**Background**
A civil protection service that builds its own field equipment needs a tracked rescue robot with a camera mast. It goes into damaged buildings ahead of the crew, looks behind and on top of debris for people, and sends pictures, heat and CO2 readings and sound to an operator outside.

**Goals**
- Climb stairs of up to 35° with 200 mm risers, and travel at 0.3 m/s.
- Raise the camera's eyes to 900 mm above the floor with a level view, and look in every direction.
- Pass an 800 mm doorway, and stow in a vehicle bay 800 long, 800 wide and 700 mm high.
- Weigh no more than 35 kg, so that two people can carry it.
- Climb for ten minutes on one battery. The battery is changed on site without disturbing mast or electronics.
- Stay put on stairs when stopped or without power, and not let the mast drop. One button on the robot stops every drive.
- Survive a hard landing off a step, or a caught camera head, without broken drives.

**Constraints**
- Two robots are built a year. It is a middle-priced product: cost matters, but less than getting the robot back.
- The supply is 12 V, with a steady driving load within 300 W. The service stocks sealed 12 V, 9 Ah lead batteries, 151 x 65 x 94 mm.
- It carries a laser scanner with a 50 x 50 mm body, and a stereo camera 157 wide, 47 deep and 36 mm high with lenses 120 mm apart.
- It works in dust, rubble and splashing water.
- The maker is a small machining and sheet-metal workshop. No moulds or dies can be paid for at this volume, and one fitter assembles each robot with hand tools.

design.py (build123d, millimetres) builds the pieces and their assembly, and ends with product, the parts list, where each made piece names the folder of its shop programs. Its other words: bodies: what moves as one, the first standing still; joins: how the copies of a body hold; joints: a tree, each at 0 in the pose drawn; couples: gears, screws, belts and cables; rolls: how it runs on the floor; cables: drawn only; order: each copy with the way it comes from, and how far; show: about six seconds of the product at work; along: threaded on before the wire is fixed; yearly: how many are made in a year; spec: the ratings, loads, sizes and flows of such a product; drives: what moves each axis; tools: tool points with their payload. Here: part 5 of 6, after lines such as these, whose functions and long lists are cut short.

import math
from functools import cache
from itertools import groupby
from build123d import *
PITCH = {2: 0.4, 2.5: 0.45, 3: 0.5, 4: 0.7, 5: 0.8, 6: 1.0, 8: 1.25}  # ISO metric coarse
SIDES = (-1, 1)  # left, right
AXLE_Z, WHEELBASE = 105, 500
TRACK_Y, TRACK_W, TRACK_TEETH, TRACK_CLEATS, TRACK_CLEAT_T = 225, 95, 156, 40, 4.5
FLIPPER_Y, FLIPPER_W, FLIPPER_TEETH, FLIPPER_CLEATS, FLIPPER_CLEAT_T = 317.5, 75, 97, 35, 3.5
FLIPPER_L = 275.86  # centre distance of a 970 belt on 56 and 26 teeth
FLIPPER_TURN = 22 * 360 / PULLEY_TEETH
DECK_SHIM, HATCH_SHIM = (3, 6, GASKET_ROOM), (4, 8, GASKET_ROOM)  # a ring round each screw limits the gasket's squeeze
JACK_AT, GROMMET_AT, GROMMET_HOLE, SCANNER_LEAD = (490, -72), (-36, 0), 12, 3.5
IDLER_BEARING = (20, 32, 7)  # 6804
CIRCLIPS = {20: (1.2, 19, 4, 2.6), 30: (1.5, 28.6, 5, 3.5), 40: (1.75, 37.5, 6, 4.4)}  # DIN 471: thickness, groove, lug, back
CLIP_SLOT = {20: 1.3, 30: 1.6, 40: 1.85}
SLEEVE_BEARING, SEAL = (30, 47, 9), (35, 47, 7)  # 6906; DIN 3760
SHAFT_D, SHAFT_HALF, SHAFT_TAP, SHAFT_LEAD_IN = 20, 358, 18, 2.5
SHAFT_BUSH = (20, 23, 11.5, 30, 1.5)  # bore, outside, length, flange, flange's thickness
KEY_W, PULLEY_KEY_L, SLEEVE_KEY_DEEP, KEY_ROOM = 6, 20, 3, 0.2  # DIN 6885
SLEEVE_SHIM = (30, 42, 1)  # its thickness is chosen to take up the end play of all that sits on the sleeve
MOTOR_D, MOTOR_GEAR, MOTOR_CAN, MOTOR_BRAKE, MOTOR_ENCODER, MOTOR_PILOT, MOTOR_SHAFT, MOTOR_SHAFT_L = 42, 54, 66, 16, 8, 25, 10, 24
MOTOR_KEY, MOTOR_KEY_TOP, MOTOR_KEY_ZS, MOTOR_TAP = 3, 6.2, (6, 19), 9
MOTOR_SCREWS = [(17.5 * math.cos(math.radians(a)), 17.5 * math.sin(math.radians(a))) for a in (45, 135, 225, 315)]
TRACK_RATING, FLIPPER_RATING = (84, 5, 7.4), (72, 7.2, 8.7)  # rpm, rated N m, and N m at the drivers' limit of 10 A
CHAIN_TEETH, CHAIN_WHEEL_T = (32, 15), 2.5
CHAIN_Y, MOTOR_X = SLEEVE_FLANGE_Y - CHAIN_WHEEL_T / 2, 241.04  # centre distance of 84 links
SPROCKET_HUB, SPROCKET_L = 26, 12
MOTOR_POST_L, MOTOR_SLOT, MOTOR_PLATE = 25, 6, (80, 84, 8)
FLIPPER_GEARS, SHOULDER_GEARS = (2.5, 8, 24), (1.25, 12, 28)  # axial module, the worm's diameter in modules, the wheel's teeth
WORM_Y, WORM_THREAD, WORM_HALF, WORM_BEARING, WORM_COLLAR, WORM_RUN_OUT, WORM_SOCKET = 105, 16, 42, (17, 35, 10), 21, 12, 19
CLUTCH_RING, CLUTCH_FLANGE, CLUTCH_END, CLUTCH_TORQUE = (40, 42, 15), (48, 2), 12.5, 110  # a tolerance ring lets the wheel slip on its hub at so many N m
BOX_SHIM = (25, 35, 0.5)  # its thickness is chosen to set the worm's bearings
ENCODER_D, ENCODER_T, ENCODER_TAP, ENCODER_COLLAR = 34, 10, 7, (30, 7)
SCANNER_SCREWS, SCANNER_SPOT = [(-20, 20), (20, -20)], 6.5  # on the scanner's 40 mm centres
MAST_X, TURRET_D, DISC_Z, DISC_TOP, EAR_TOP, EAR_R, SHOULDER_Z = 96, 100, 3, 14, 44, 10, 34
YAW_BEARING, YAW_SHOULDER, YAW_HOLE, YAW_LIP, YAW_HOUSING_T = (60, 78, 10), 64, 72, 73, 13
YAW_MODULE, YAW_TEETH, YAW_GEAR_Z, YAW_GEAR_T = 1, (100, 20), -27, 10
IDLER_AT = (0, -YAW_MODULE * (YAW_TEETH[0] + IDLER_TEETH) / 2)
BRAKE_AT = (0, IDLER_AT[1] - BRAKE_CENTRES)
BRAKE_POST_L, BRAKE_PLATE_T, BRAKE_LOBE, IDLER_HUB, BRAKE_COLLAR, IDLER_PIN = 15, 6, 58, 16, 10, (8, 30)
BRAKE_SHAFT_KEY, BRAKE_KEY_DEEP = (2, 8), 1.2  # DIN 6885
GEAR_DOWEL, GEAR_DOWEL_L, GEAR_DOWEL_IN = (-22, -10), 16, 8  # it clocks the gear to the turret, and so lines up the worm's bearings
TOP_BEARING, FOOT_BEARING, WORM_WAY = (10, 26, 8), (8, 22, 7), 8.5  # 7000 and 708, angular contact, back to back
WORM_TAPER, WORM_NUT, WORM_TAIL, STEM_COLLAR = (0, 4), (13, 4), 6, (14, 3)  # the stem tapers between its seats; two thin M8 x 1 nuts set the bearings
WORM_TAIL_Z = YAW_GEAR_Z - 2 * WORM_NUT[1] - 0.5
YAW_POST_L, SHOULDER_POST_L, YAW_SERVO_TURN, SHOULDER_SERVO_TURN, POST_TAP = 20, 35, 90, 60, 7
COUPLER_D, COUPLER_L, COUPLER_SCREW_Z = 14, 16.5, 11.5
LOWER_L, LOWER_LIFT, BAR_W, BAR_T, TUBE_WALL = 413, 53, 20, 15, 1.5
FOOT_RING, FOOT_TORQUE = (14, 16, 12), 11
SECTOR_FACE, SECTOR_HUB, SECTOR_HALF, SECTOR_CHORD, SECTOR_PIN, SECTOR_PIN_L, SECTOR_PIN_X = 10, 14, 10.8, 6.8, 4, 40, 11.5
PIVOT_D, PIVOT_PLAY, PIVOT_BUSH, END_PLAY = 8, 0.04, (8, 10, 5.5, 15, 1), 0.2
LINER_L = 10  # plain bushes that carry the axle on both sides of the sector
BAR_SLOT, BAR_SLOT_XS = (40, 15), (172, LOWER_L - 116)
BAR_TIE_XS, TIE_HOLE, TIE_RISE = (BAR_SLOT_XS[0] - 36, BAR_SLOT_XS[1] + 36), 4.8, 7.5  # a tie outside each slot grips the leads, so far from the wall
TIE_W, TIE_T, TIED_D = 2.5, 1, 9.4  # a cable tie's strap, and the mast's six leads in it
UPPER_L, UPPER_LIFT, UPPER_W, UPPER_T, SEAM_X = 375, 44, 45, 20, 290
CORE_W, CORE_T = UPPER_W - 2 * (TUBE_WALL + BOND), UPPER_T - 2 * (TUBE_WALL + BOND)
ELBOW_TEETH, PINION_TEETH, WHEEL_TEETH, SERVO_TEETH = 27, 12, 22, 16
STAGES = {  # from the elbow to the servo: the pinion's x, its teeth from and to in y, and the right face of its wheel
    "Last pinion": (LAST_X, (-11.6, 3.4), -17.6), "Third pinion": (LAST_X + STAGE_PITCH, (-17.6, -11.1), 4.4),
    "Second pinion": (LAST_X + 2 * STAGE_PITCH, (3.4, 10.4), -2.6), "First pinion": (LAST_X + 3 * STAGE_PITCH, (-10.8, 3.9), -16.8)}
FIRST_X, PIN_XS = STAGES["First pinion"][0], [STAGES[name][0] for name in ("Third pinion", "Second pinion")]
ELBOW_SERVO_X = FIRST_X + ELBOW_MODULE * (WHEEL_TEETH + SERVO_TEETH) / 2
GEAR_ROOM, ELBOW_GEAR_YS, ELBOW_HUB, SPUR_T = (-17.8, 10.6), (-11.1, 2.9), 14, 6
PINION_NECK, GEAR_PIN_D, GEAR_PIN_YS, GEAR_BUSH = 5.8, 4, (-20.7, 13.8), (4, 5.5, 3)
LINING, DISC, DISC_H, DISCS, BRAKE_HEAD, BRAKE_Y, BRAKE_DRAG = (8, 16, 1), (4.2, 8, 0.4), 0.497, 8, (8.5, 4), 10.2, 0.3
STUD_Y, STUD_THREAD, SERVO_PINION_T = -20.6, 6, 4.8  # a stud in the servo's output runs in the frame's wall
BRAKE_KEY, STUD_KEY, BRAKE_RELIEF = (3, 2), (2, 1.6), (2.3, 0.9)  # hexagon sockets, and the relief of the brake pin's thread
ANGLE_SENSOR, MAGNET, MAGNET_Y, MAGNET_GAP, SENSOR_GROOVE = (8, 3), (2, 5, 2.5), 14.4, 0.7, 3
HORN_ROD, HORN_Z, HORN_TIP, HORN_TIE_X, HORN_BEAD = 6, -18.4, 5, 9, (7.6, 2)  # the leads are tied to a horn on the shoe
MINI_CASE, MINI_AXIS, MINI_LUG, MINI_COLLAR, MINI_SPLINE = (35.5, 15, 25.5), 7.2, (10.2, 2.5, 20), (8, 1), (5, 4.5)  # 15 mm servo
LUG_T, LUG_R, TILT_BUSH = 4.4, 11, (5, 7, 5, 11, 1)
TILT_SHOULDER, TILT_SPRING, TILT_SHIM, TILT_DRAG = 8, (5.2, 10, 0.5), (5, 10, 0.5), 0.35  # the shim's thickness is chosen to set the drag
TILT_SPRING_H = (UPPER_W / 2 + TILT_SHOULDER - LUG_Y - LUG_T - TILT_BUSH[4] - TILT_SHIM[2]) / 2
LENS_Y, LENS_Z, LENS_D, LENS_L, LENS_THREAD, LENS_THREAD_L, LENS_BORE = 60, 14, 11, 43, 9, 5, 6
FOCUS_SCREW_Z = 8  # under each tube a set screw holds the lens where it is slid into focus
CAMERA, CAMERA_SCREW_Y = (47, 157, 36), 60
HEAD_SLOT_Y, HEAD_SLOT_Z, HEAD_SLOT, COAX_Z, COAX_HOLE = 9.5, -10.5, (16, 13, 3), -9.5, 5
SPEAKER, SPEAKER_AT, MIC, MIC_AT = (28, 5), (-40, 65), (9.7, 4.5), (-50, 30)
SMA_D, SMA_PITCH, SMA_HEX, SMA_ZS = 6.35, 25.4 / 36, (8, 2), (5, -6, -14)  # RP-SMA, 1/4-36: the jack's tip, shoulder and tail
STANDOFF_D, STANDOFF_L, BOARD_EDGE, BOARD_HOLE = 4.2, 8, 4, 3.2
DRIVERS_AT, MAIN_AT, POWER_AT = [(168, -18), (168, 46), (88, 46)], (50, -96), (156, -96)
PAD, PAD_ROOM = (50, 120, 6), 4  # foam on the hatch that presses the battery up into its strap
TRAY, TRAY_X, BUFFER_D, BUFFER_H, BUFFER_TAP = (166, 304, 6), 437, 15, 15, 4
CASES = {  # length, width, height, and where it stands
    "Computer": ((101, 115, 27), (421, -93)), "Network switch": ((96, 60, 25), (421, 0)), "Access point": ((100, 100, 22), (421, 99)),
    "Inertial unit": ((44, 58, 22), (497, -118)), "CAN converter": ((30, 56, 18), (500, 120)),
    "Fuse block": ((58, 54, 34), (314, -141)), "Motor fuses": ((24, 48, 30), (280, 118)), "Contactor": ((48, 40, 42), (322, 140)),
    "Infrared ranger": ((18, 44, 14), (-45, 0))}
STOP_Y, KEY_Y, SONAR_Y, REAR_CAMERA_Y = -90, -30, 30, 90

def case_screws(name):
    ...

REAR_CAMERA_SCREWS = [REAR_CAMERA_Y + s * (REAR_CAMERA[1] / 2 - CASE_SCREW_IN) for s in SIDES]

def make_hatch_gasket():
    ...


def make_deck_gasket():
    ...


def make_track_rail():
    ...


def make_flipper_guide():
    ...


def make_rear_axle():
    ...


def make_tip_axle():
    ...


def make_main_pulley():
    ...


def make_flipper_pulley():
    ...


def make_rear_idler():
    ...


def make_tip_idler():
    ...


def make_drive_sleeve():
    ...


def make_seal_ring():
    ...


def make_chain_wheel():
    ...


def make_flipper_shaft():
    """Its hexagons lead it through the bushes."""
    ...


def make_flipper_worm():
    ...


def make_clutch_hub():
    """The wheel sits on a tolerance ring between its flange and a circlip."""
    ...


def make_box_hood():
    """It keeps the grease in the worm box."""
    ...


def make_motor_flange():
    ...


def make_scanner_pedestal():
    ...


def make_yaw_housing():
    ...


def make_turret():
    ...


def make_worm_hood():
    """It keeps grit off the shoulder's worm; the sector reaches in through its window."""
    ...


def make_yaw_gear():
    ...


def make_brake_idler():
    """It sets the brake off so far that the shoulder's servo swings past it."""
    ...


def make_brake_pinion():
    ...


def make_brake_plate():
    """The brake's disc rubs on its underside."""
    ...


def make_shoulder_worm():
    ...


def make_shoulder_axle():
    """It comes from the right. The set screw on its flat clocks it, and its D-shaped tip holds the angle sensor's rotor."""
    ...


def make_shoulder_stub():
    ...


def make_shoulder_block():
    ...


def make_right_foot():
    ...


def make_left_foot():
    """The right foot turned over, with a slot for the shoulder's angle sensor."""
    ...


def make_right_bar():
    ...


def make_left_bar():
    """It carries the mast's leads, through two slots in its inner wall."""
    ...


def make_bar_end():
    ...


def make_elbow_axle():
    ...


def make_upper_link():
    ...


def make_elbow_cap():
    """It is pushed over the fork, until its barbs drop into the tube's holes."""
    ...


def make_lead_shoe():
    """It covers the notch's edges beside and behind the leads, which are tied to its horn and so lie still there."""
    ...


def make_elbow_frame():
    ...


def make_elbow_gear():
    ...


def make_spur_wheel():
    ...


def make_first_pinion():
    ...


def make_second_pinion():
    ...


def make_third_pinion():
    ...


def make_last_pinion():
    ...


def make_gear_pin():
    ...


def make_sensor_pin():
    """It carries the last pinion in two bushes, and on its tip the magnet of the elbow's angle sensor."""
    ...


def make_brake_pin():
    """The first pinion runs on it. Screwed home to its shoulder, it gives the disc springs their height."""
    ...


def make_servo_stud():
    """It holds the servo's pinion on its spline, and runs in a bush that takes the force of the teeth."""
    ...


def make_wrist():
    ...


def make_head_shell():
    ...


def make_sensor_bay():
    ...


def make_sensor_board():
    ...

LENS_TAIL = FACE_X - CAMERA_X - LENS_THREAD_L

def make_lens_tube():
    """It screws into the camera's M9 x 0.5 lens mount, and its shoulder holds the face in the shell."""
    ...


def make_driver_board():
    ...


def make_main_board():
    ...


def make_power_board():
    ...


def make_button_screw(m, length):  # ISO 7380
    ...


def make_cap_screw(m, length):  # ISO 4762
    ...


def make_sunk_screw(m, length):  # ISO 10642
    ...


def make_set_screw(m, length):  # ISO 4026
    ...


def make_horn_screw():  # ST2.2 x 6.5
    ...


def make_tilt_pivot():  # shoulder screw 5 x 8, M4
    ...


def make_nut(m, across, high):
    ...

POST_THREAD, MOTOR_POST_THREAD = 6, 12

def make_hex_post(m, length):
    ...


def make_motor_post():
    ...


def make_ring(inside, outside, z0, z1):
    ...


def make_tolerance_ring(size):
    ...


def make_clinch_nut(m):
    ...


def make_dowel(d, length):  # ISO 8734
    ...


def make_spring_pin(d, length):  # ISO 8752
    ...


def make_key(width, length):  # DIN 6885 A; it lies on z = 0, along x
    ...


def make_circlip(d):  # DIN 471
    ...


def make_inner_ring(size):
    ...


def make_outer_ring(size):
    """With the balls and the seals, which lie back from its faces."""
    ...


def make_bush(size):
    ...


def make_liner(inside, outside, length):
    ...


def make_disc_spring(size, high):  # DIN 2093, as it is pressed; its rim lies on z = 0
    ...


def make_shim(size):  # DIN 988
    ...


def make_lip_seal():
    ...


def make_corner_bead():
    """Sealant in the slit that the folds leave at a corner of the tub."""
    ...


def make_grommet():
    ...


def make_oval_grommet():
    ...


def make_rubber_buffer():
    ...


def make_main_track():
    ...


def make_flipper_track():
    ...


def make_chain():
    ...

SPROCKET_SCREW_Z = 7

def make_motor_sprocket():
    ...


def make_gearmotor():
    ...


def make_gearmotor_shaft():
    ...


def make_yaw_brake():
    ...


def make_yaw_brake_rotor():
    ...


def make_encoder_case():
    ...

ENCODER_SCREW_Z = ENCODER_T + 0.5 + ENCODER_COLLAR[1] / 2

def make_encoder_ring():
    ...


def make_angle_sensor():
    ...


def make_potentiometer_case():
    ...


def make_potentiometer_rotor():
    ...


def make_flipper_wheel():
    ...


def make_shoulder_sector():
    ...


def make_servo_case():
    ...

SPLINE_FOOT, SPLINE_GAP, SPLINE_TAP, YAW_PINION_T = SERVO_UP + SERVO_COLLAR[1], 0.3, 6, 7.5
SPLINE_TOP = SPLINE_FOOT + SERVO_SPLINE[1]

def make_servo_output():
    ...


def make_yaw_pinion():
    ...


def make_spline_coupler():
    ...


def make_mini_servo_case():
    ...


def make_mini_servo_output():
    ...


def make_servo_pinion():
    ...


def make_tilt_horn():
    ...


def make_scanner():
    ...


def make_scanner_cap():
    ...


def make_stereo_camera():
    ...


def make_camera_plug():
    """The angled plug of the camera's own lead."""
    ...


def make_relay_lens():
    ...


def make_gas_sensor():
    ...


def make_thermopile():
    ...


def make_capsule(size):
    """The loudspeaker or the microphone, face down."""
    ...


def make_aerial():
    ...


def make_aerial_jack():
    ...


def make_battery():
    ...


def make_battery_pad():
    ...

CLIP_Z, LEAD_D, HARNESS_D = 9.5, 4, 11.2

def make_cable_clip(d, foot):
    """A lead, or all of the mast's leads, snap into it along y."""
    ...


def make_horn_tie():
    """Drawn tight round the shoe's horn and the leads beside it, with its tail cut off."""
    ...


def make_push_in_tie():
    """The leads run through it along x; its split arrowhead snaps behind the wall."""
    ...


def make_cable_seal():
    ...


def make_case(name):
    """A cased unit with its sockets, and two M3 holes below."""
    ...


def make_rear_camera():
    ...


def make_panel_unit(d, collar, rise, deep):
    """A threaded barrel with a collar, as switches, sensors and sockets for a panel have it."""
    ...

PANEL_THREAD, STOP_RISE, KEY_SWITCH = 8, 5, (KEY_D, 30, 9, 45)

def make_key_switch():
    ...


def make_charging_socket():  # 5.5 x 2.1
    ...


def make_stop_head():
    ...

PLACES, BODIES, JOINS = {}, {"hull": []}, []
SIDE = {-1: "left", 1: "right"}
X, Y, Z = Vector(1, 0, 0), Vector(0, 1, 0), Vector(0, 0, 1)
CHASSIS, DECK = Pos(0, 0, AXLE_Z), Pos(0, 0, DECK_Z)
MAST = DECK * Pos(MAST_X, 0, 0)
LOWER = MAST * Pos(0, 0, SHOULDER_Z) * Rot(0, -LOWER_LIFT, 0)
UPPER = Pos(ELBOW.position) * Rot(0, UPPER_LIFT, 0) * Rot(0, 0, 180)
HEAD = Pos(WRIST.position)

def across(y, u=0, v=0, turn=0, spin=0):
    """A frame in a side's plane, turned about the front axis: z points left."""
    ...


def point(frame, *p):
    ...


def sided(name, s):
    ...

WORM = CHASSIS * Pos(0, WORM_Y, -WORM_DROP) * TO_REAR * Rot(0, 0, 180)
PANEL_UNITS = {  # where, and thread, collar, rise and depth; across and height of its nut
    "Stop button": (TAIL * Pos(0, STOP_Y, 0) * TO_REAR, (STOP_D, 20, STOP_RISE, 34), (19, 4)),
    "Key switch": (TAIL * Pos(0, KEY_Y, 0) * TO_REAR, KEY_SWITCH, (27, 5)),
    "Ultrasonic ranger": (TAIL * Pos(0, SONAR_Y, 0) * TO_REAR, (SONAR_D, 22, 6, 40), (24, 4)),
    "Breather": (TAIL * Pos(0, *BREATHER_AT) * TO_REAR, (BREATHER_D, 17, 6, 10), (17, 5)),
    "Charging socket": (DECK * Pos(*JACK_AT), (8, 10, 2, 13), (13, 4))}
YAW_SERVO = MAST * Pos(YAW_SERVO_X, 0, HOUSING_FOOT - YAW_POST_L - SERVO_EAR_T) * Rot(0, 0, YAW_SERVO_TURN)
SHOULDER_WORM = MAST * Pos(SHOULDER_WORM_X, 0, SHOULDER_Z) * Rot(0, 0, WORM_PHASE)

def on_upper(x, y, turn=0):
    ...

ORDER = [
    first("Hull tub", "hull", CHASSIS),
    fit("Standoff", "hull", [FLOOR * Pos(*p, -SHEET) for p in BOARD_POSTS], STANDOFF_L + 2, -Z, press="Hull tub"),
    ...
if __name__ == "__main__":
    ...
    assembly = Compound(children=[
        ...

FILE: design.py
        *[place * make_motor_flange() for place in PLACES["Motor flange"]],  # Motor flange
        *[place * make_yaw_housing() for place in PLACES["Yaw housing"]],  # Yaw housing
        *[place * make_elbow_frame() for place in PLACES["Elbow frame"]],  # Elbow frame
        *[place * make_rear_axle() for place in PLACES["Rear axle"]],  # Rear axle
        *[place * make_tip_axle() for place in PLACES["Tip axle"]],  # Tip axle
        *[place * make_yaw_gear() for place in PLACES["Yaw gear"]],  # Yaw gear
        *[place * make_drive_sleeve() for place in PLACES["Drive sleeve"]],  # Drive sleeve
        *[place * make_scanner_pedestal() for place in PLACES["Scanner pedestal"]],  # Scanner pedestal
        *[place * make_turret() for place in PLACES["Turret"]],  # Turret
        *[place * make_shoulder_block() for place in PLACES["Shoulder block"]],  # Shoulder block
        *[place * make_left_foot() for place in PLACES["Left foot"]],  # Left foot
        *[place * make_right_foot() for place in PLACES["Right foot"]],  # Right foot
        *[place * make_bar_end() for place in PLACES["Bar end"]],  # Bar end
        *[place * make_wrist() for place in PLACES["Wrist"]],  # Wrist
        *[place * make_left_bar() for place in PLACES["Left bar"]],  # Left bar
        *[place * make_right_bar() for place in PLACES["Right bar"]],  # Right bar
        *[place * make_upper_link() for place in PLACES["Upper link"]],  # Upper link
        *[place * make_lens_tube() for place in PLACES["Lens tube"]],  # Lens tube
        *[place * make_main_pulley() for place in PLACES["Main pulley"]],  # Main pulley
        *[place * make_flipper_pulley() for place in PLACES["Flipper pulley"]],  # Flipper pulley
        *[place * make_rear_idler() for place in PLACES["Rear idler"]],  # Rear idler
        *[place * make_tip_idler() for place in PLACES["Tip idler"]],  # Tip idler
        *[place * make_track_rail() for place in PLACES["Track rail"]],  # Track rail
        *[place * make_flipper_guide() for place in PLACES["Flipper guide"]],  # Flipper guide
        *[place * make_chain_wheel() for place in PLACES["Chain wheel"]],  # Chain wheel
        *[place * make_flipper_shaft() for place in PLACES["Flipper shaft"]],  # Flipper shaft
        *[place * make_flipper_worm() for place in PLACES["Flipper worm"]],  # Flipper worm
        *[place * make_clutch_hub() for place in PLACES["Clutch hub"]],  # Clutch hub
        *[place * make_brake_idler() for place in PLACES["Brake idler"]],  # Brake idler
        *[place * make_brake_pinion() for place in PLACES["Brake pinion"]],  # Brake pinion
        *[place * make_brake_plate() for place in PLACES["Brake plate"]],  # Brake plate
        *[place * make_shoulder_worm() for place in PLACES["Shoulder worm"]],  # Shoulder worm
        *[place * make_elbow_gear() for place in PLACES["Elbow gear"]],  # Elbow gear
        *[place * make_spur_wheel() for place in PLACES["Spur wheel"]],  # Spur wheel
        *[place * make_shoulder_axle() for place in PLACES["Shoulder axle"]],  # Shoulder axle
        *[place * make_shoulder_stub() for place in PLACES["Shoulder stub"]],  # Shoulder stub
        *[place * make_elbow_axle() for place in PLACES["Elbow axle"]],  # Elbow axle
        *[place * make_gear_pin() for place in PLACES["Gear pin"]],  # Gear pin
        *[place * make_sensor_pin() for place in PLACES["Sensor pin"]],  # Sensor pin
        *[place * make_brake_pin() for place in PLACES["Brake pin"]],  # Brake pin
        *[place * make_servo_stud() for place in PLACES["Servo stud"]],  # Servo stud
        *[place * make_seal_ring() for place in PLACES["Seal ring"]],  # Seal ring
        *[place * make_flipper_wheel() for place in PLACES["Flipper wheel"]],  # Flipper wheel
        *[place * make_shoulder_sector() for place in PLACES["Shoulder sector"]],  # Shoulder sector
        *[place * make_first_pinion() for place in PLACES["First pinion"]],  # First pinion
        *[place * make_second_pinion() for place in PLACES["Second pinion"]],  # Second pinion
        *[place * make_third_pinion() for place in PLACES["Third pinion"]],  # Third pinion
        *[place * make_last_pinion() for place in PLACES["Last pinion"]],  # Last pinion
        *[place * make_head_shell() for place in PLACES["Head shell"]],  # Head shell
        *[place * make_sensor_bay() for place in PLACES["Sensor bay"]],  # Sensor bay
        *[place * make_box_hood() for place in PLACES["Box hood"]],  # Box hood
        *[place * make_worm_hood() for place in PLACES["Worm hood"]],  # Worm hood
        *[place * make_elbow_cap() for place in PLACES["Elbow cap"]],  # Elbow cap
        *[place * make_lead_shoe() for place in PLACES["Lead shoe"]],  # Lead shoe
        *[place * make_deck_gasket() for place in PLACES["Deck gasket"]],  # Deck gasket
        *[place * make_hatch_gasket() for place in PLACES["Hatch gasket"]],  # Hatch gasket
        *[place * make_sensor_board() for place in PLACES["Sensor board"]],  # Sensor board
        *[place * make_driver_board() for place in PLACES["Driver board"]],  # Driver board
        *[place * make_main_board() for place in PLACES["Main board"]],  # Main board
        *[place * make_power_board() for place in PLACES["Power board"]],  # Power board
        *[place * make_main_track() for place in PLACES["Main track"]],  # Main track
        *[place * make_flipper_track() for place in PLACES["Flipper track"]],  # Flipper track
        *[place * make_chain() for place in PLACES["Chain"]],  # Chain
        *[place * make_motor_sprocket() for place in PLACES["Motor sprocket"]],  # Motor sprocket
        *[place * make_gearmotor() for place in PLACES["Gearmotor case"]],  # Gearmotor case
        *[place * make_gearmotor_shaft() for place in PLACES["Gearmotor output"]],  # Gearmotor output
        *[place * make_gearmotor() for place in PLACES["Flipper gearmotor case"]],  # Flipper gearmotor case
        *[place * make_gearmotor_shaft() for place in PLACES["Flipper gearmotor output"]],  # Flipper gearmotor output
        *[place * make_servo_case() for place in PLACES["Yaw servo case"]],  # Yaw servo case
        *[place * make_servo_output() for place in PLACES["Yaw servo output"]],  # Yaw servo output
        *[place * make_yaw_brake() for place in PLACES["Yaw brake case"]],  # Yaw brake case
        *[place * make_yaw_brake_rotor() for place in PLACES["Yaw brake output"]],  # Yaw brake output
        *[place * make_servo_case() for place in PLACES["Shoulder servo case"]],  # Shoulder servo case
        *[place * make_servo_output() for place in PLACES["Shoulder servo output"]],  # Shoulder servo output
        *[place * make_mini_servo_case() for place in PLACES["Elbow servo case"]],  # Elbow servo case
        *[place * make_mini_servo_output() for place in PLACES["Elbow servo output"]],  # Elbow servo output
        *[place * make_mini_servo_case() for place in PLACES["Tilt servo case"]],  # Tilt servo case
        *[place * make_mini_servo_output() for place in PLACES["Tilt servo output"]],  # Tilt servo output
        *[place * make_yaw_pinion() for place in PLACES["Yaw pinion"]],  # Yaw pinion
        *[place * make_servo_pinion() for place in PLACES["Servo pinion"]],  # Servo pinion
        *[place * make_spline_coupler() for place in PLACES["Spline coupler"]],  # Spline coupler
        *[place * make_tilt_horn() for place in PLACES["Tilt horn"]],  # Tilt horn
        *[place * make_encoder_case() for place in PLACES["Encoder case"]],  # Encoder case
        *[place * make_encoder_ring() for place in PLACES["Encoder ring"]],  # Encoder ring
        *[place * make_potentiometer_case() for place in PLACES["Potentiometer case"]],  # Potentiometer case
        *[place * make_potentiometer_rotor() for place in PLACES["Potentiometer rotor"]],  # Potentiometer rotor
        *[place * make_angle_sensor() for place in PLACES["Angle sensor"]],  # Angle sensor
        *[place * make_ring(*MAGNET[:2], 0, MAGNET[2]) for place in PLACES["Sensor magnet"]],  # Sensor magnet
        *[place * make_tolerance_ring(CLUTCH_RING) for place in PLACES["Tolerance ring"]],  # Tolerance ring
        *[place * make_tolerance_ring(FOOT_RING) for place in PLACES["Foot ring"]],  # Foot ring
        *[place * make_ring(*LINING[:2], 0, LINING[2]) for place in PLACES["Brake lining"]],  # Brake lining
        *[place * make_disc_spring(DISC, DISC_H) for place in PLACES["Disc spring"]],  # Disc spring
        *[place * make_disc_spring(TILT_SPRING, TILT_SPRING_H) for place in PLACES["Tilt spring"]],  # Tilt spring
        *[place * make_outer_ring(SLEEVE_BEARING) for place in PLACES["Outer ring 6906"]],  # Outer ring 6906
        *[place * make_inner_ring(SLEEVE_BEARING) for place in PLACES["Inner ring 6906"]],  # Inner ring 6906
        *[place * make_outer_ring(WORM_BEARING) for place in PLACES["Outer ring 7003"]],  # Outer ring 7003
        *[place * make_inner_ring(WORM_BEARING) for place in PLACES["Inner ring 7003"]],  # Inner ring 7003
        *[place * make_outer_ring(YAW_BEARING) for place in PLACES["Outer ring 60x78"]],  # Outer ring 60x78
        *[place * make_inner_ring(YAW_BEARING) for place in PLACES["Inner ring 60x78"]],  # Inner ring 60x78
        *[place * make_outer_ring(IDLER_BEARING) for place in PLACES["Outer ring 6804"]],  # Outer ring 6804
        *[place * make_inner_ring(IDLER_BEARING) for place in PLACES["Inner ring 6804"]],  # Inner ring 6804
        *[place * make_outer_ring(TOP_BEARING) for place in PLACES["Outer ring 7000"]],  # Outer ring 7000
        *[place * make_inner_ring(TOP_BEARING) for place in PLACES["Inner ring 7000"]],  # Inner ring 7000
        *[place * make_outer_ring(FOOT_BEARING) for place in PLACES["Outer ring 708"]],  # Outer ring 708
        *[place * make_inner_ring(FOOT_BEARING) for place in PLACES["Inner ring 708"]],  # Inner ring 708
        *[place * make_bush(SHAFT_BUSH) for place in PLACES["Shaft bush"]],  # Shaft bush
        *[place * make_bush(PIVOT_BUSH) for place in PLACES["Pivot bush"]],  # Pivot bush
        *[place * make_cable_seal() for place in PLACES["Cable seal"]],  # Cable seal
        *[place * make_liner(*PIVOT_BUSH[:2], LINER_L) for place in PLACES["Liner"]],  # Liner
        *[place * make_liner(*GEAR_BUSH) for place in PLACES["Gear bush"]],  # Gear bush
        *[place * make_bush(TILT_BUSH) for place in PLACES["Tilt bush"]],  # Tilt bush
        *[place * make_lip_seal() for place in PLACES["Lip seal"]],  # Lip seal
        *[place * make_grommet() for place in PLACES["Grommet"]],  # Grommet
        *[place * make_oval_grommet() for place in PLACES["Oval grommet"]],  # Oval grommet
        *[place * make_corner_bead() for place in PLACES["Corner bead"]],  # Corner bead
        *[place * make_shim(DECK_SHIM) for place in PLACES["Deck shim"]],  # Deck shim
        *[place * make_shim(HATCH_SHIM) for place in PLACES["Hatch shim"]],  # Hatch shim
        *[place * make_nut(FOOT_BEARING[0], *WORM_NUT) for place in PLACES["Worm nut"]],  # Worm nut
        *[place * make_shim(BOX_SHIM) for place in PLACES["Box shim"]],  # Box shim

        *[place * make_shim(SLEEVE_SHIM) for place in PLACES["Sleeve shim"]],  # Sleeve shim
        *[place * make_shim(TILT_SHIM) for place in PLACES["Tilt shim"]],  # Tilt shim
        *[place * make_rubber_buffer() for place in PLACES["Rubber buffer"]],  # Rubber buffer
        *[place * make_battery() for place in PLACES["Battery"]],  # Battery
        *[place * make_battery_pad() for place in PLACES["Battery pad"]],  # Battery pad
        *[place * make_cable_clip(LEAD_D, 12.5) for place in PLACES["Cable clip"]],  # Cable clip
        *[place * make_cable_clip(HARNESS_D, 19) for place in PLACES["Harness clip"]],  # Harness clip
        *[place * make_horn_tie() for place in PLACES["Horn tie"]],  # Horn tie
        *[place * make_push_in_tie() for place in PLACES["Push-in tie"]],  # Push-in tie
        *[place * make_case("Computer") for place in PLACES["Computer"]],  # Computer
        *[place * make_case("Network switch") for place in PLACES["Network switch"]],  # Network switch
        *[place * make_case("Access point") for place in PLACES["Access point"]],  # Access point
        *[place * make_case("Inertial unit") for place in PLACES["Inertial unit"]],  # Inertial unit
        *[place * make_case("CAN converter") for place in PLACES["CAN converter"]],  # CAN converter
        *[place * make_case("Fuse block") for place in PLACES["Fuse block"]],  # Fuse block
        *[place * make_case("Motor fuses") for place in PLACES["Motor fuses"]],  # Motor fuses
        *[place * make_case("Contactor") for place in PLACES["Contactor"]],  # Contactor
        *[place * make_case("Infrared ranger") for place in PLACES["Infrared ranger"]],  # Infrared ranger
        *[place * make_panel_unit(*PANEL_UNITS["Stop button"][1]) for place in PLACES["Stop button"]],  # Stop button
        *[place * make_nut(16, *PANEL_UNITS["Stop button"][2]) for place in PLACES["Panel nut M16"]],  # Panel nut M16
        *[place * make_stop_head() for place in PLACES["Stop head"]],  # Stop head
        *[place * make_key_switch() for place in PLACES["Key switch"]],  # Key switch
        *[place * make_nut(22, *PANEL_UNITS["Key switch"][2]) for place in PLACES["Panel nut M22"]],  # Panel nut M22
        *[place * make_panel_unit(*PANEL_UNITS["Ultrasonic ranger"][1]) for place in PLACES["Ultrasonic ranger"]],  # Ultrasonic ranger
        *[place * make_nut(18, *PANEL_UNITS["Ultrasonic ranger"][2]) for place in PLACES["Panel nut M18"]],  # Panel nut M18
        *[place * make_panel_unit(*PANEL_UNITS["Breather"][1]) for place in PLACES["Breather"]],  # Breather
        *[place * make_nut(12, *PANEL_UNITS["Breather"][2]) for place in PLACES["Panel nut M12"]],  # Panel nut M12
        *[place * make_charging_socket() for place in PLACES["Charging socket"]],  # Charging socket
        *[place * make_nut(8, *PANEL_UNITS["Charging socket"][2]) for place in PLACES["Panel nut M8"]],  # Panel nut M8
        *[place * make_rear_camera() for place in PLACES["Rear camera"]],  # Rear camera
        *[place * make_scanner() for place in PLACES["Scanner"]],  # Scanner
        *[place * make_scanner_cap() for place in PLACES["Scanner cap"]],  # Scanner cap
        *[place * make_stereo_camera() for place in PLACES["Stereo camera"]],  # Stereo camera
        *[place * make_camera_plug() for place in PLACES["Camera plug"]],  # Camera plug
        *[place * make_relay_lens() for place in PLACES["Relay lens"]],  # Relay lens
        *[place * make_thermopile() for place in PLACES["Thermopile"]],  # Thermopile
        *[place * make_gas_sensor() for place in PLACES["Gas sensor"]],  # Gas sensor
        *[place * make_capsule(SPEAKER) for place in PLACES["Loudspeaker"]],  # Loudspeaker
        *[place * make_capsule(MIC) for place in PLACES["Microphone"]],  # Microphone
        *[place * make_aerial() for place in PLACES["Aerial"]],  # Aerial
        *[place * make_aerial_jack() for place in PLACES["Aerial jack"]],  # Aerial jack
        *[place * make_nut(SMA_D, *SMA_HEX) for place in PLACES["Jack nut"]],  # Jack nut
        *[place * make_ring(3, STANDOFF_D, 0, STANDOFF_L) for place in PLACES["Standoff"]],  # Standoff
        *[place * make_clinch_nut(4) for place in PLACES["Clinch nut"]],  # Clinch nut
        *[place * make_clinch_nut(3) for place in PLACES["Lip nut"]],  # Lip nut
        *[place * make_dowel(SECTOR_PIN, SECTOR_PIN_L) for place in PLACES["Dowel"]],  # Dowel
        *[place * make_dowel(SECTOR_PIN, GEAR_DOWEL_L) for place in PLACES["Gear dowel"]],  # Gear dowel
        *[place * make_dowel(*IDLER_PIN) for place in PLACES["Idler pin"]],  # Idler pin
        *[place * make_horn_screw() for place in PLACES["Horn screw"]],  # Horn screw
        *[place * make_tilt_pivot() for place in PLACES["Tilt pivot"]],  # Tilt pivot
        *[place * make_hex_post(3, 15) for place in PLACES["Hexagon post M3x15"]],  # Hexagon post M3x15
        *[place * make_hex_post(3, 20) for place in PLACES["Hexagon post M3x20"]],  # Hexagon post M3x20
        *[place * make_hex_post(3, 35) for place in PLACES["Hexagon post M3x35"]],  # Hexagon post M3x35
        *[place * make_motor_post() for place in PLACES["Motor post"]],  # Motor post
        *[place * make_key(KEY_W, PULLEY_KEY_L) for place in PLACES["Key 6x6x20"]],  # Key 6x6x20
        *[place * make_key(*BRAKE_SHAFT_KEY) for place in PLACES["Key 2x2x8"]],  # Key 2x2x8
        *[place * make_circlip(20) for place in PLACES["Circlip 20"]],  # Circlip 20
        *[place * make_circlip(30) for place in PLACES["Circlip 30"]],  # Circlip 30
        *[place * make_circlip(40) for place in PLACES["Circlip 40"]],  # Circlip 40
        *[place * make_spring_pin(6, 30) for place in PLACES["Spring pin 6x30"]],  # Spring pin 6x30
        *[place * make_spring_pin(3, 20) for place in PLACES["Spring pin 3x20"]],  # Spring pin 3x20
        *[place * make_spring_pin(3, 14) for place in PLACES["Spring pin 3x14"]],  # Spring pin 3x14
        *[place * make_spring_pin(3, 12) for place in PLACES["Spring pin 3x12"]],  # Spring pin 3x12
        *[place * make_button_screw(4, 10) for place in PLACES["Button screw M4x10"]],  # Button screw M4x10
        *[place * make_button_screw(4, 8) for place in PLACES["Button screw M4x8"]],  # Button screw M4x8
        *[place * make_button_screw(5, 10) for place in PLACES["Button screw M5x10"]],  # Button screw M5x10
        *[place * make_button_screw(4, 6) for place in PLACES["Button screw M4x6"]],  # Button screw M4x6
        *[place * make_button_screw(4, 12) for place in PLACES["Button screw M4x12"]],  # Button screw M4x12
        *[place * make_button_screw(3, 6) for place in PLACES["Button screw M3x6"]],  # Button screw M3x6
        *[place * make_button_screw(4, 5) for place in PLACES["Button screw M4x5"]],  # Button screw M4x5
        *[place * make_button_screw(6, 12) for place in PLACES["Button screw M6x12"]],  # Button screw M6x12
        *[place * make_button_screw(4, 20) for place in PLACES["Button screw M4x20"]],  # Button screw M4x20
        *[place * make_button_screw(4, 16) for place in PLACES["Button screw M4x16"]],  # Button screw M4x16
        *[place * make_button_screw(3, 8) for place in PLACES["Button screw M3x8"]],  # Button screw M3x8
        *[place * make_cap_screw(3, 16) for place in PLACES["Cap screw M3x16"]],  # Cap screw M3x16
        *[place * make_cap_screw(3, 40) for place in PLACES["Cap screw M3x40"]],  # Cap screw M3x40
        *[place * make_cap_screw(2, 10) for place in PLACES["Cap screw M2x10"]],  # Cap screw M2x10
        *[place * make_cap_screw(3, 8) for place in PLACES["Cap screw M3x8"]],  # Cap screw M3x8
        *[place * make_cap_screw(4, 25) for place in PLACES["Cap screw M4x25"]],  # Cap screw M4x25
        *[place * make_cap_screw(6, 110) for place in PLACES["Cap screw M6x110"]],  # Cap screw M6x110
        *[place * make_cap_screw(2.5, 10) for place in PLACES["Cap screw M2.5x10"]],  # Cap screw M2.5x10
        *[place * make_sunk_screw(4, 12) for place in PLACES["Sunk screw M4x12"]],  # Sunk screw M4x12
        *[place * make_sunk_screw(4, 10) for place in PLACES["Sunk screw M4x10"]],  # Sunk screw M4x10
        *[place * make_sunk_screw(8, 20) for place in PLACES["Sunk screw M8x20"]],  # Sunk screw M8x20
        *[place * make_sunk_screw(3, 8) for place in PLACES["Sunk screw M3x8"]],  # Sunk screw M3x8
        *[place * make_set_screw(4, 6) for place in PLACES["Set screw M4x6"]],  # Set screw M4x6
        *[place * make_set_screw(4, 4) for place in PLACES["Set screw M4x4"]],  # Set screw M4x4
        *[place * make_set_screw(3, 3) for place in PLACES["Set screw M3x3"]],  # Set screw M3x3
    ])

# ======== The product
HULL_GREY, MAST_GREY, ALUMINIUM, HARD = "#8a8b98 paint", "#8f8c84 anodised aluminium", "aluminium 6061-T6", "aluminium 7075-T6"
STAINLESS, BRONZE, ACETAL = "stainless steel 303", "phosphor bronze", "acetal (POM)"


def thread(d, start, end, male=False, pitch=None):
    return {"male": male, "d": d, "pitch": pitch or PITCH[d], "from": list(start), "to": list(end)}


def tapped_in(d, places, z0, z1):
    return [thread(d, (*p, z0), (*p, z1)) for p in places]


def made(material, finish, *names):
    return {name: {"folder": name.lower().replace(" ", "_"), "material": material, "finish": finish} for name in names}


def bought(name, material, finish, grams=None, threads=None):
    return {"bought": name, "material": material, "finish": finish, **({"grams": grams} if grams else {}), **({"threads": threads} if threads else {})}


def pair(names, sold_as, finish, grams, threads=(None, None)):
    """The two parts of a bought unit."""
    return {name: bought(sold_as, "steel", look, g, t) for name, look, g, t in zip(names, (finish, "steel"), grams, threads)}


def motor(name, sold_as, finish, grams, threads=(None, None)):
    return pair((f"{name} case", f"{name} output"), sold_as, finish, grams, threads)


def rings(size, sold_as, grams):
    return pair((f"Outer ring {size}", f"Inner ring {size}"), sold_as, "steel", (round(0.68 * grams), round(0.32 * grams)))


def hex_post(length):
    return bought(f"male-female hexagon standoff M3 x {length} + {POST_THREAD}, 5.5 across flats", "brass", "brass", None,
                  [thread(3, (0, 0, 0), (0, 0, -POST_THREAD), True), thread(3, (0, 0, length), (0, 0, length - POST_THREAD))])


def case(name, sold_as, finish, grams):
    return {name: bought(sold_as, "ABS", finish, grams, tapped_in(3, [(0, y - CASES[name][1][1]) for _, y in case_screws(name)], 0, 6))}


def barrel(name, sold_as, material, finish, grams, pitch=1):
    _, (d, *_), (_, high) = PANEL_UNITS[name]
    return {name: bought(sold_as, material, finish, grams, [thread(d, (0, 0, 0), (0, 0, -PANEL_THREAD), True, pitch)]),
            f"Panel nut M{d}": bought(f"panel nut M{d} x {pitch}", material, finish, None, [thread(d, (0, 0, 0), (0, 0, high), False, pitch)])}


SCREW_STANDARDS = {"Button": "ISO7380", "Cap": "ISO4762", "Sunk": "ISO10642", "Set": "ISO4026"}
STANDARD_STALL, MINI_STALL = 3.2, 2.4  # N m
MINI_SERVO, HORN_THREAD = f"digital servo 15 mm, 7.4 V {MINI_STALL} N m, steel gears", (None, [thread(3, (0, 0, SPLINE_TOP), (0, 0, SPLINE_TOP - SPLINE_TAP))])
GEARMOTOR = "planetary gear motor 42 mm, 12 V {} W, {} rpm, {} N m, keyed 10 mm shaft in ball bearings, with encoder and spring-applied brake 12 V 6 W"
STEREO_CAMERA = "stereo camera 640 x 480, 120 mm baseline, 12 V 2.5 W, with its 4 mm IEEE 1394 lead and small angled plug"
MINI_THREAD = None, [thread(2.5, (0, 0, MINI_SPLINE[1]), (0, 0, MINI_SPLINE[1] - 5))]
STOP_BUTTON = "emergency stop button 16 mm, 30 mm head, twist release, 2 NC 5 A"
PIECES = {
    **made("aluminium 5052-H32", HULL_GREY, "Hull tub", "Deck", "Battery hatch", "Stop guard"),
    **made("aluminium 5052-H32", "aluminium", "Battery strap", "Electronics tray"),
    **made(ALUMINIUM, HULL_GREY, "Inner side plate", "Outer side plate", "Inner flipper plate", "Outer flipper plate", "Tensioner"),
    **made(HARD, HULL_GREY, "Hub cap"),
    **made(ALUMINIUM, "aluminium", "Deck ledge", "Deck rib", "Cross member", "Track spacer", "Flipper spacer", "Bearing housing", "Motor plate", "Worm box", "Motor flange", "Yaw housing", "Elbow frame"),
    **made(HARD, "aluminium", "Rear axle", "Tip axle", "Yaw gear"),
    **made(HARD, "#5a5a52 hard anodised aluminium", "Drive sleeve"),  # a lip seal runs on it
    **made(ALUMINIUM, MAST_GREY, "Scanner pedestal", "Turret", "Shoulder block", "Left foot", "Right foot", "Bar end", "Wrist"),
    **made("aluminium 6063-T6", MAST_GREY, "Left bar", "Right bar", "Upper link"),
    **made(ALUMINIUM, "#3a3a3a anodised aluminium", "Lens tube"),
    **made(ACETAL, "#77788a plastic", "Main pulley", "Flipper pulley", "Rear idler", "Tip idler"),
    **made("HDPE", "#77788a plastic", "Track rail", "Flipper guide"),
    **made("steel C45", "blackened steel", "Chain wheel", "Flipper shaft"),
    **made("steel C45", "steel", "Clutch hub", "Brake idler", "Brake pinion", "Brake plate"),
    **made("alloy steel 42CrMo4", "steel", "Flipper worm", "Shoulder worm", "Shoulder axle", "Shoulder stub", "Elbow axle", "Gear pin", "Sensor pin", "Brake pin", "Servo stud"),
    **made("case-hardening steel 16MnCr5", "steel", "Elbow gear", "Spur wheel", *STAGES),
    **made(STAINLESS, "stainless steel", "Seal ring", "Axle nut"),
    **made("PA12", "#262626 plastic", "Head shell", "Box hood"), **made("PA12", "#9c1414 plastic", "Sensor bay"), **made("PA12", "#8f8c84 plastic", "Worm hood", "Elbow cap", "Lead shoe"),
    **made("foam", "black foam", "Deck gasket", "Hatch gasket"),
    **made("FR4", "#14781e plastic", "Sensor board", "Driver board", "Main board", "Power board"),
    "Main track": bought("timing belt T10, 95 wide, 1560 long, closed by a pin joint, K13 guide, 40 welded cleats", "TPU", "#3d3d3a rubber"),
    "Flipper track": bought("timing belt T10, 75 wide, 970 long, closed by a pin joint, K13 guide, 35 welded cleats", "TPU", "#9c9db0 rubber"),
    "Chain": bought("roller chain 05B-1, 84 links with a connecting link", "steel", "steel", 125),
    "Motor sprocket": bought("sprocket 05B-1, 15 teeth, bore 10 with keyway", "steel", "blackened steel", None, [thread(4, (-SPROCKET_HUB / 2, 0, SPROCKET_SCREW_Z), (-MOTOR_SHAFT / 2, 0, SPROCKET_SCREW_Z))]),
    **{piece: entry for name, watts, rating in (("Gearmotor", 80, TRACK_RATING), ("Flipper gearmotor", 100, FLIPPER_RATING)) for piece, entry in
       motor(name, GEARMOTOR.format(watts, *rating[:2]), "#55565a paint", (890, 20), (tapped_in(4, MOTOR_SCREWS, 0, -MOTOR_TAP), None)).items()},
    **motor("Yaw servo", f"six-turn digital servo with a feedback wire, standard size, 7.4 V {STANDARD_STALL} N m", "black plastic", (64, 1), HORN_THREAD),
    **motor("Yaw brake", "spring-applied brake 1 N m, 12 V 9 W, bore 8, 56 x 29", "zinc steel", (305, 25)),
    **motor("Shoulder servo", f"continuous-rotation digital servo, standard size, 7.4 V {STANDARD_STALL} N m", "black plastic", (64, 1), HORN_THREAD),
    **motor("Elbow servo", "continuous-rotation " + MINI_SERVO, "black plastic", (38, 1), MINI_THREAD),
    **motor("Tilt servo", MINI_SERVO, "black plastic", (38, 1), MINI_THREAD),
    "Flipper wheel": bought("throated worm wheel, module {0}, {2} teeth, for a one-start worm of diameter quotient {1}, bored {3}".format(*FLIPPER_GEARS, CLUTCH_RING[1]), BRONZE, "bronze"),
    "Shoulder sector": bought("throated worm wheel, module {0}, {2} teeth, for a one-start worm of diameter quotient {1}, cut to a segment and bored to order".format(*SHOULDER_GEARS), BRONZE, "bronze"),
    **{name: bought("tolerance ring {} x {} x {}, slips at {} N m".format(*size, torque), "spring steel", "steel", grams)
       for name, size, torque, grams in (("Tolerance ring", CLUTCH_RING, CLUTCH_TORQUE, 7), ("Foot ring", FOOT_RING, FOOT_TORQUE, 1.5))},
    "Brake lining": bought("friction washer {} x {} x {}, resin-bonded".format(*LINING), "phenolic laminate", "brown plastic"),
    "Disc spring": {**bought("disc spring DIN 2093 A, {1} x {0} x {2}, 210 N".format(*DISC), "spring steel", "blackened spring steel", 0.11), "flexible": True},
    "Tilt spring": {**bought("disc spring DIN 2093 A, {1} x {0} x {2}, 329 N".format(*TILT_SPRING), "spring steel", "blackened spring steel", 0.22), "flexible": True},
    "Yaw pinion": bought("servo gear, module 1, 20 teeth, 25-tooth spline", "brass", "brass"),
    "Servo pinion": bought("servo gear, module 0.7, 16 teeth, 5 mm spline, hardened", "hardened steel", "steel"),
    "Spline coupler": bought("servo shaft coupler, 25-tooth spline to 6 mm", "aluminium", "aluminium", None, [thread(4, (COUPLER_D / 2, 0, COUPLER_SCREW_Z), (3, 0, COUPLER_SCREW_Z))]),
    "Tilt horn": bought("round servo horn 20 mm, 5 mm spline", "aluminium", "#3a3a3a paint"),
    **pair(("Encoder case", "Encoder ring"), "absolute magnetic encoder, hollow shaft 20 with set screw, 5 V", "black plastic", (18, 18),
           (None, [thread(4, (0, ENCODER_COLLAR[0] / 2, ENCODER_SCREW_Z), (0, SHAFT_D / 2, ENCODER_SCREW_Z))])),
    **pair(("Potentiometer case", "Potentiometer rotor"), "rotary position sensor SV01, a 10 k potentiometer of 333 degrees for a 4 mm D shaft, 12 x 11 x 2.2", "black plastic", (0.3, 0.1)),
    "Angle sensor": bought("contactless magnetic angle sensor, 360 degrees, 5 V with analogue output, potted, {} x {}, on its 2 mm lead".format(*ANGLE_SENSOR), "aluminium", "aluminium", 1),
    "Sensor magnet": bought("ring magnet {1} x {0} x {2}, magnetised across, neodymium".format(*MAGNET), "steel", "nickel", 0.3),
    **rings(6906, "ball bearing 6906-2RS, 30 x 47 x 9", 45), **rings(7003, "angular contact ball bearing 7003-2RS, 17 x 35 x 10", 38), **rings("60x78", "thin-section ball bearing 6812-2RS, 60 x 78 x 10", 104),
    **rings(7000, "angular contact ball bearing 7000-2RS, 10 x 26 x 8", 19), **rings(708, "angular contact ball bearing 708-2RS, 8 x 22 x 7", 12),
    **{f"{ring} ring 6804": {"bought": "BEARING 6804"} for ring in ("Outer", "Inner")},
    "Shaft bush": bought("flanged composite bush 20 x 23 x 11.5", "steel", "bronze"),
    "Pivot bush": bought("flanged polymer bush 8 x 10 x 5.5", "acetal", "dark grey plastic"),
    "Liner": bought(f"plain polymer bush 8 x 10 x {LINER_L}", "acetal", "dark grey plastic"),
    "Gear bush": bought("plain composite bush {} x {} x {}".format(*GEAR_BUSH), "steel", "bronze"),
    "Tilt bush": bought("flanged polymer bush 5 x 7 x 5", "acetal", "dark grey plastic"),
    "Lip seal": bought("shaft seal DIN 3760 A 35 x 47 x 7, NBR", "rubber NBR", "black rubber", 11),
    "Grommet": bought(f"push-in membrane grommet for a 12 mm hole, 2 mm panel, that closes on a {SCANNER_LEAD} mm lead", "rubber", "black rubber"),
    "Oval grommet": bought("push-in rubber grommet for a {} x {} slot, 1.5 mm panel".format(*BAR_SLOT), "rubber", "#8f8c84 rubber"),
    **{name: bought("silicone sealant", "silicone", "#8a8b98 rubber") for name in ("Corner bead", "Cable seal")},
    **{name: bought("shim ring {} x {} x {}, DIN 988".format(*size), "steel", "steel")
       for name, size in (("Deck shim", DECK_SHIM), ("Hatch shim", HATCH_SHIM), ("Box shim", BOX_SHIM), ("Sleeve shim", SLEEVE_SHIM), ("Tilt shim", TILT_SHIM))},
    "Rubber buffer": bought("rubber buffer mount 15 x 15 M4, two tapped holes", "rubber", "black rubber", 7,
                            [thread(4, (0, 0, 0), (0, 0, BUFFER_TAP)), thread(4, (0, 0, BUFFER_H), (0, 0, BUFFER_H - BUFFER_TAP))]),
    "Battery": bought("sealed high-rate lead battery 12 V 9 Ah", "ABS", "dark grey plastic", 2600),
    "Battery pad": bought("self-adhesive foam pad {1} x {0} x {2}, EPDM".format(*PAD), "foam", "black foam"),
    "Cable clip": bought("self-adhesive clip for a 4 mm cable", "PA6", "black plastic"),
    "Harness clip": bought("self-adhesive clip for an 11 mm bundle", "PA6", "black plastic"),
    "Horn tie": bought(f"nylon cable tie, {TIE_W} wide, drawn round a {HORN_ROD} mm rod and a bundle", "PA6", "#8f8c84 plastic"),
    "Push-in tie": bought(f"push-mount cable tie {TIE_W} x 100, nylon, with an arrowhead for a {TIE_HOLE} mm hole", "PA6", "#8f8c84 plastic"),
    **case("Computer", "miniature computer 12 V 8 W, with USB, IEEE 1394, Ethernet and audio in and out", "black paint", 370),
    **case("Network switch", "Ethernet switch, 5 ports with PoE, 12 V", "dark grey paint", 160),
    **case("Access point", "access point 802.11a, 12 V 5 W", "white plastic", 150),
    **case("Inertial unit", "inertial unit with magnetometer, USB 5 V", "orange plastic", 50),
    **case("CAN converter", "USB to CAN converter with 120 ohm end, 5 V", "grey plastic", 25),
    **case("Fuse block", "fuse block with negative bus, terminals for 6 mm2: main fuse 40 A, branches 10 A and 3 A", "black plastic", 90),
    **case("Motor fuses", "fuse block with negative bus, terminals for 6 mm2: three blade fuses 15 A", "black plastic", 50),
    **case("Contactor", "contactor 12 V coil, 60 A", "black plastic", 120),
    **case("Infrared ranger", "infrared ranger 5 V", "black plastic", 6),
    **barrel("Stop button", STOP_BUTTON, "PA6", "yellow plastic", 10), "Stop head": bought(STOP_BUTTON, "PA6", "red plastic", 6),
    **barrel("Key switch", "panel key switch 22 mm, 2 positions, maintained, 1 NO 10 A", "PA6", "black plastic", 56, 1.5),
    **barrel("Ultrasonic ranger", "ultrasonic ranger M18, 5 V", "brass", "nickel", 25),
    **barrel("Breather", "screw-in vent M12 x 1.5 with a PTFE membrane and its O-ring, IP68", "PA6", "dark grey plastic", 3, 1.5),
    "Charging socket": {"bought": "JACK 5.5x2.1", "finish": "black plastic"}, "Panel nut M8": {"bought": "ISO4035 M8x1"}, "Worm nut": {"bought": "ISO4035 M8x1"},
    "Rear camera": bought("network camera, PoE 3 W", "ABS", "black plastic", 60, tapped_in(3, [(0, y - REAR_CAMERA_Y) for y in REAR_CAMERA_SCREWS], 0, -6)),
    "Scanner": bought("laser scanner 240 degrees, 4 m, USB 5 V 0.5 A", "PC", "#161616 plastic", 152, tapped_in(3, SCANNER_SCREWS, 0, 5)),
    "Scanner cap": bought("laser scanner 240 degrees, 4 m, USB 5 V 0.5 A", "PC", "#14148c plastic", 8),
    "Stereo camera": bought(STEREO_CAMERA, "aluminium", "black paint", 340, [
        *(thread(LENS_THREAD, (0, s * LENS_Y, 0), (LENS_THREAD_L + 2, s * LENS_Y, 0), False, 0.5) for s in SIDES),
        *(thread(3, (CAMERA[0], s * CAMERA_SCREW_Y, 0), (CAMERA[0] - 7, s * CAMERA_SCREW_Y, 0)) for s in SIDES)]),
    "Camera plug": bought(STEREO_CAMERA, "PA6", "black plastic", 3),
    "Relay lens": bought("borescope optics 6 x 68: a 60 degree objective and its rod relay, in a steel sleeve", "stainless steel", "clear", 7),
    "Thermopile": bought("thermopile array module, 8 points, I2C 5 V", "FR4", "#701010 plastic", 5),
    "Gas sensor": bought("CO2 sensor module, 5 V", "FR4", "#14781e plastic", 9),
    "Loudspeaker": bought("loudspeaker 28 mm, 8 ohm 0.5 W", "steel", "black plastic", 6),
    "Microphone": bought("electret microphone 9.7 mm", "aluminium", "aluminium", 1),
    "Aerial": bought("dipole aerial 5 GHz 5 dBi, RP-SMA plug", "ABS", "#3a3a3a plastic", 16, [thread(SMA_D, (0, 0, 0), (0, 0, SMA_ZS[0]), False, SMA_PITCH)]),
    "Aerial jack": bought("RP-SMA bulkhead jack on a low-loss 2.8 mm coaxial lead, 50 ohm", "brass", "gold", None, [thread(SMA_D, (0, 0, SMA_ZS[0]), (0, 0, SMA_ZS[1]), True, SMA_PITCH)]),
    "Jack nut": bought("SMA nut 1/4-36", "brass", "gold", None, [thread(SMA_D, (0, 0, 0), (0, 0, SMA_HEX[1]), False, SMA_PITCH)]),
    "Standoff": {"bought": f"STANDOFF M3x{STANDOFF_L}"}, "Clinch nut": {"bought": "CLINCH M4"}, "Lip nut": {"bought": "CLINCH M3"},
    **{name: bought("hardened dowel pin {} m6 x {}, ISO 8734".format(*size), "hardened steel", "steel")
       for name, size in (("Dowel", (SECTOR_PIN, SECTOR_PIN_L)), ("Gear dowel", (SECTOR_PIN, GEAR_DOWEL_L)), ("Idler pin", IDLER_PIN))},
    "Horn screw": {"bought": "TAPPING 2.2x6.5"},
    "Tilt pivot": bought(f"shoulder screw 5 x {TILT_SHOULDER}, M4", "steel", "blackened steel", None, [thread(4, (0, 0, -2), (0, 0, -8), True)]),
    **{f"Hexagon post M3x{length}": hex_post(length) for length in (BRAKE_POST_L, YAW_POST_L, SHOULDER_POST_L)},
    "Motor post": bought(f"hexagon standoff M5 x {MOTOR_POST_L}, female-female, 8 across flats", "brass", "brass", None,
                         [thread(5, (0, 0, 0), (0, 0, MOTOR_POST_THREAD)), thread(5, (0, 0, MOTOR_POST_L), (0, 0, MOTOR_POST_L - MOTOR_POST_THREAD))]),
    **{f"Key {w}x{w}x{length}": bought(f"parallel key DIN 6885 A {w} x {w} x {length}", "steel", "steel") for w, length in ((KEY_W, PULLEY_KEY_L), BRAKE_SHAFT_KEY)},
    **{f"Circlip {d}": bought(f"shaft circlip DIN 471 {d} x {t}, groove {groove} x {CLIP_SLOT[d]}", "spring steel", "blackened spring steel") for d, (t, groove, _, _) in CIRCLIPS.items()},
    **{name: bought(f"spring pin ISO 8752 {name.split()[-1]}", "spring steel", "steel") for name in PLACES if name.startswith("Spring pin")},
    **{name: {"bought": f"{standard} {name.split()[-1]}", "finish": "blackened steel" if name.endswith("M6x12") else "stainless steel"}
       for word, standard in SCREW_STANDARDS.items() for name in PLACES if name.startswith(f"{word} screw")}}
PIECES["Lens tube"]["threads"] = [thread(LENS_THREAD, (0, 0, LENS_TAIL), (0, 0, LENS_TAIL + LENS_THREAD_L + 2), True, 0.5)]
PIECES["Lens tube"]["threads"] += [thread(3, (-LENS_D / 2, 0, FOCUS_SCREW_Z), (-LENS_BORE / 2, 0, FOCUS_SCREW_Z))]
PIECES["Shoulder worm"]["threads"] = [thread(FOOT_BEARING[0], (0, 0, WORM_TAIL_Z - SHOULDER_Z), (0, 0, YAW_GEAR_Z + 1 - SHOULDER_Z), True, 1)]
PIECES["Brake pin"]["threads"] = [thread(3, (0, 0, GEAR_PIN_YS[0]), (0, 0, GEAR_ROOM[0] - BRAKE_RELIEF[1]), True)]
PIECES["Elbow frame"]["threads"] = [thread(3, (FIRST_X, -CORE_W / 2, 0), (FIRST_X, GEAR_ROOM[0], 0))]
PIECES["Servo stud"]["threads"] = [thread(2.5, (0, 0, -STUD_THREAD), (0, 0, -1), True)]


def hinge(name, on, moves, at, axis, span=None):
    return {"name": name, "type": "hinge", "on": on, "moves": moves, "at": point(at, 0, 0, 0), "axis": list(axis), **({"range": list(span)} if span else {})}


def geared(follows, drive, ratio, *between):
    return {"follows": follows, "drive": drive, "ratio": ratio, "between": list(between)}


def belted(follows, s, wheel, driver, belt):
    return {"follows": f"{SIDE[s]} {follows}", "drive": f"{SIDE[s]} track", "between": [sided(wheel, s), sided(driver, s)], "belt": sided(belt, s)}


def drive(joint, by, number, rated, peak, speed):
    return {"joint": joint, "by": [f"{by} case-{number}", f"{by} output-{number}"], "rated": round(rated, 1), "peak": round(peak, 1), "speed": round(speed)}


def gearmotor(joint, by, number, rating, ratio, efficiency):
    rpm, rated, peak = rating
    return {**drive(joint, by, number, rated * ratio * efficiency, peak * ratio * efficiency, 6 * rpm / ratio), "brake": True}


def servo(joint, stall, speed, limit=0.6, drag=0):
    """A servo gives a third of its stall torque in steady use, and at most what its limit is set to."""
    return drive(joint, f"{joint.capitalize()} servo", 1, stall / 3 - drag, limit * stall - drag, speed)


# Within 30 degrees of straight ahead the controller stops the shoulder at 145 degrees, above the scanner; turned further aside it has its whole range
SHOULDER_RANGE, ELBOW_RANGE, TILT_RANGE = (12, 162), (40, 180), (-90, 90)  # above the rear deck; between the links; from the upper link
CHAIN_RATIO, YAW_RATIO = CHAIN_TEETH[0] / CHAIN_TEETH[1], YAW_TEETH[0] / YAW_TEETH[1]
ELBOW_RATIOS = (ELBOW_TEETH / PINION_TEETH, *[-WHEEL_TEETH / PINION_TEETH] * (len(STAGES) - 1), -WHEEL_TEETH / SERVO_TEETH)
ELBOW_STAGES = [name.lower().replace("pinion", "stage") for name in STAGES]
FLIPPER_YIELD, SHOULDER_YIELD, SPUR_YIELD, PIN_YIELD = 0.43, 0.38, 0.95, 0.85  # greased; the last is for a spur stage with its plain pin
ELBOW_GAIN = abs(math.prod(ratio * PIN_YIELD for ratio in ELBOW_RATIOS[:-1]))  # from the first wheel to the elbow

# Without power spring-applied brakes hold tracks, flippers and yaw, its worm the shoulder, and linings the elbow and the tilt.
JOINTS = [
    *(joint for s in SIDES for joint in (
        hinge(f"{SIDE[s]} track", "hull", f"{SIDE[s]} sleeve", across(s * TRACK_Y), -Y),
        hinge(f"{SIDE[s]} motor", "hull", f"{SIDE[s]} motor", across(s * CHAIN_Y, MOTOR_X), -Y),
        hinge(f"{SIDE[s]} idler", "hull", f"{SIDE[s]} idler", across(s * TRACK_Y, WHEELBASE), -Y))),
    hinge("flippers", "hull", "flippers", CHASSIS, Y),
    *(hinge(f"{SIDE[s]} tip", "flippers", f"{SIDE[s]} tip", across(s * FLIPPER_Y, FLIPPER_L, 0, FLIPPER_TURN), -Y) for s in SIDES),
    hinge("flipper worm", "hull", "flipper worm", WORM, X),
    hinge("yaw", "hull", "turret", MAST, Z, (-180, 180)),
    hinge("yaw pinion", "hull", "yaw pinion", YAW_SERVO, Z),
    *(hinge(name, "hull", name, MAST * Pos(*at, YAW_GEAR_Z), Z) for name, at in (("brake idler", IDLER_AT), ("brake pinion", BRAKE_AT))),
    hinge("shoulder", "turret", "lower link", LOWER, -Y, [a - LOWER_LIFT for a in SHOULDER_RANGE]),
    hinge("shoulder worm", "turret", "shoulder worm", SHOULDER_WORM, Z),
    hinge("elbow", "lower link", "upper link", UPPER, Y, [a - LOWER_LIFT - UPPER_LIFT for a in ELBOW_RANGE]),
    *(hinge(name, "upper link", name, on_upper(x, 0), Y) for name, x in zip([*ELBOW_STAGES, "servo pinion"], [*(x for x, _, _ in STAGES.values()), ELBOW_SERVO_X])),
    hinge("tilt", "upper link", "head", HEAD, Y, [a + UPPER_LIFT for a in TILT_RANGE])]
next(joint for joint in JOINTS if joint["name"] == "first stage")["holds_by"] = ["Brake lining-1", "Spur wheel-1"]
next(joint for joint in JOINTS if joint["name"] == "tilt")["holds_by"] = ["Wrist-1", "Brake lining-2"]


# ======== Cables, all of them
CABLE_BEND, RED, BLACK, GREY, BLUE = 3.2, "red rubber", "black rubber", "#8f8c84 rubber", "blue rubber"  # bends, in diameters
LOW, UNDER, ABOVE, HIGH = -35, -28, 26, 48  # levels in the hull: over the boards, under and above the motors, over the battery
FRONT_LANE, REAR_LANE, BESIDE, WRIST_Y = 269, 352, -81, -HEAD_SLOT_Y  # before, behind and beside the battery; in the upper link
LEFT_DRIVER, RIGHT_DRIVER, FLIPPER_DRIVER, MAIN, POWER = *(("Driver board", at) for at in DRIVERS_AT), ("Main board", MAIN_AT), ("Power board", POWER_AT)


def leg(body, frame, *corners):
    return [(body, (frame * Pos(*p)).position, 0) for p in corners]


def cable(d, finish, *legs):
    """Straight runs with rounded corners on each body; from one body to the next it hangs free."""
    through = []
    for body, run in groupby(sum(legs, []), key=lambda corner: corner[0]):
        _, corners, bends_like = zip(*run)
        ways = [(b - a).normalized() for a, b in zip(corners, corners[1:])]
        stops = [(corners[0], ways[0])]
        for p, like, a, b in zip(corners[1:], bends_like[1:], ways, ways[1:]):
            cut = CABLE_BEND * max(d, like) * math.tan(math.radians(a.get_angle(b)) / 2)
            stops += [(p - a * cut, a), (p + b * cut, b)] if cut > 0.1 else [(p, b)]
        through += [[body, [round(v, 2) for v in p], [round(v, 4) for v in way]] for p, way in [*stops, (corners[-1], ways[-1])]]
    return {"d": d, "finish": finish, "through": through}


def in_hull(d, finish, start, *via, to):
    return cable(d, finish, leg("hull", CHASSIS, *start, *via, *to[::-1]))
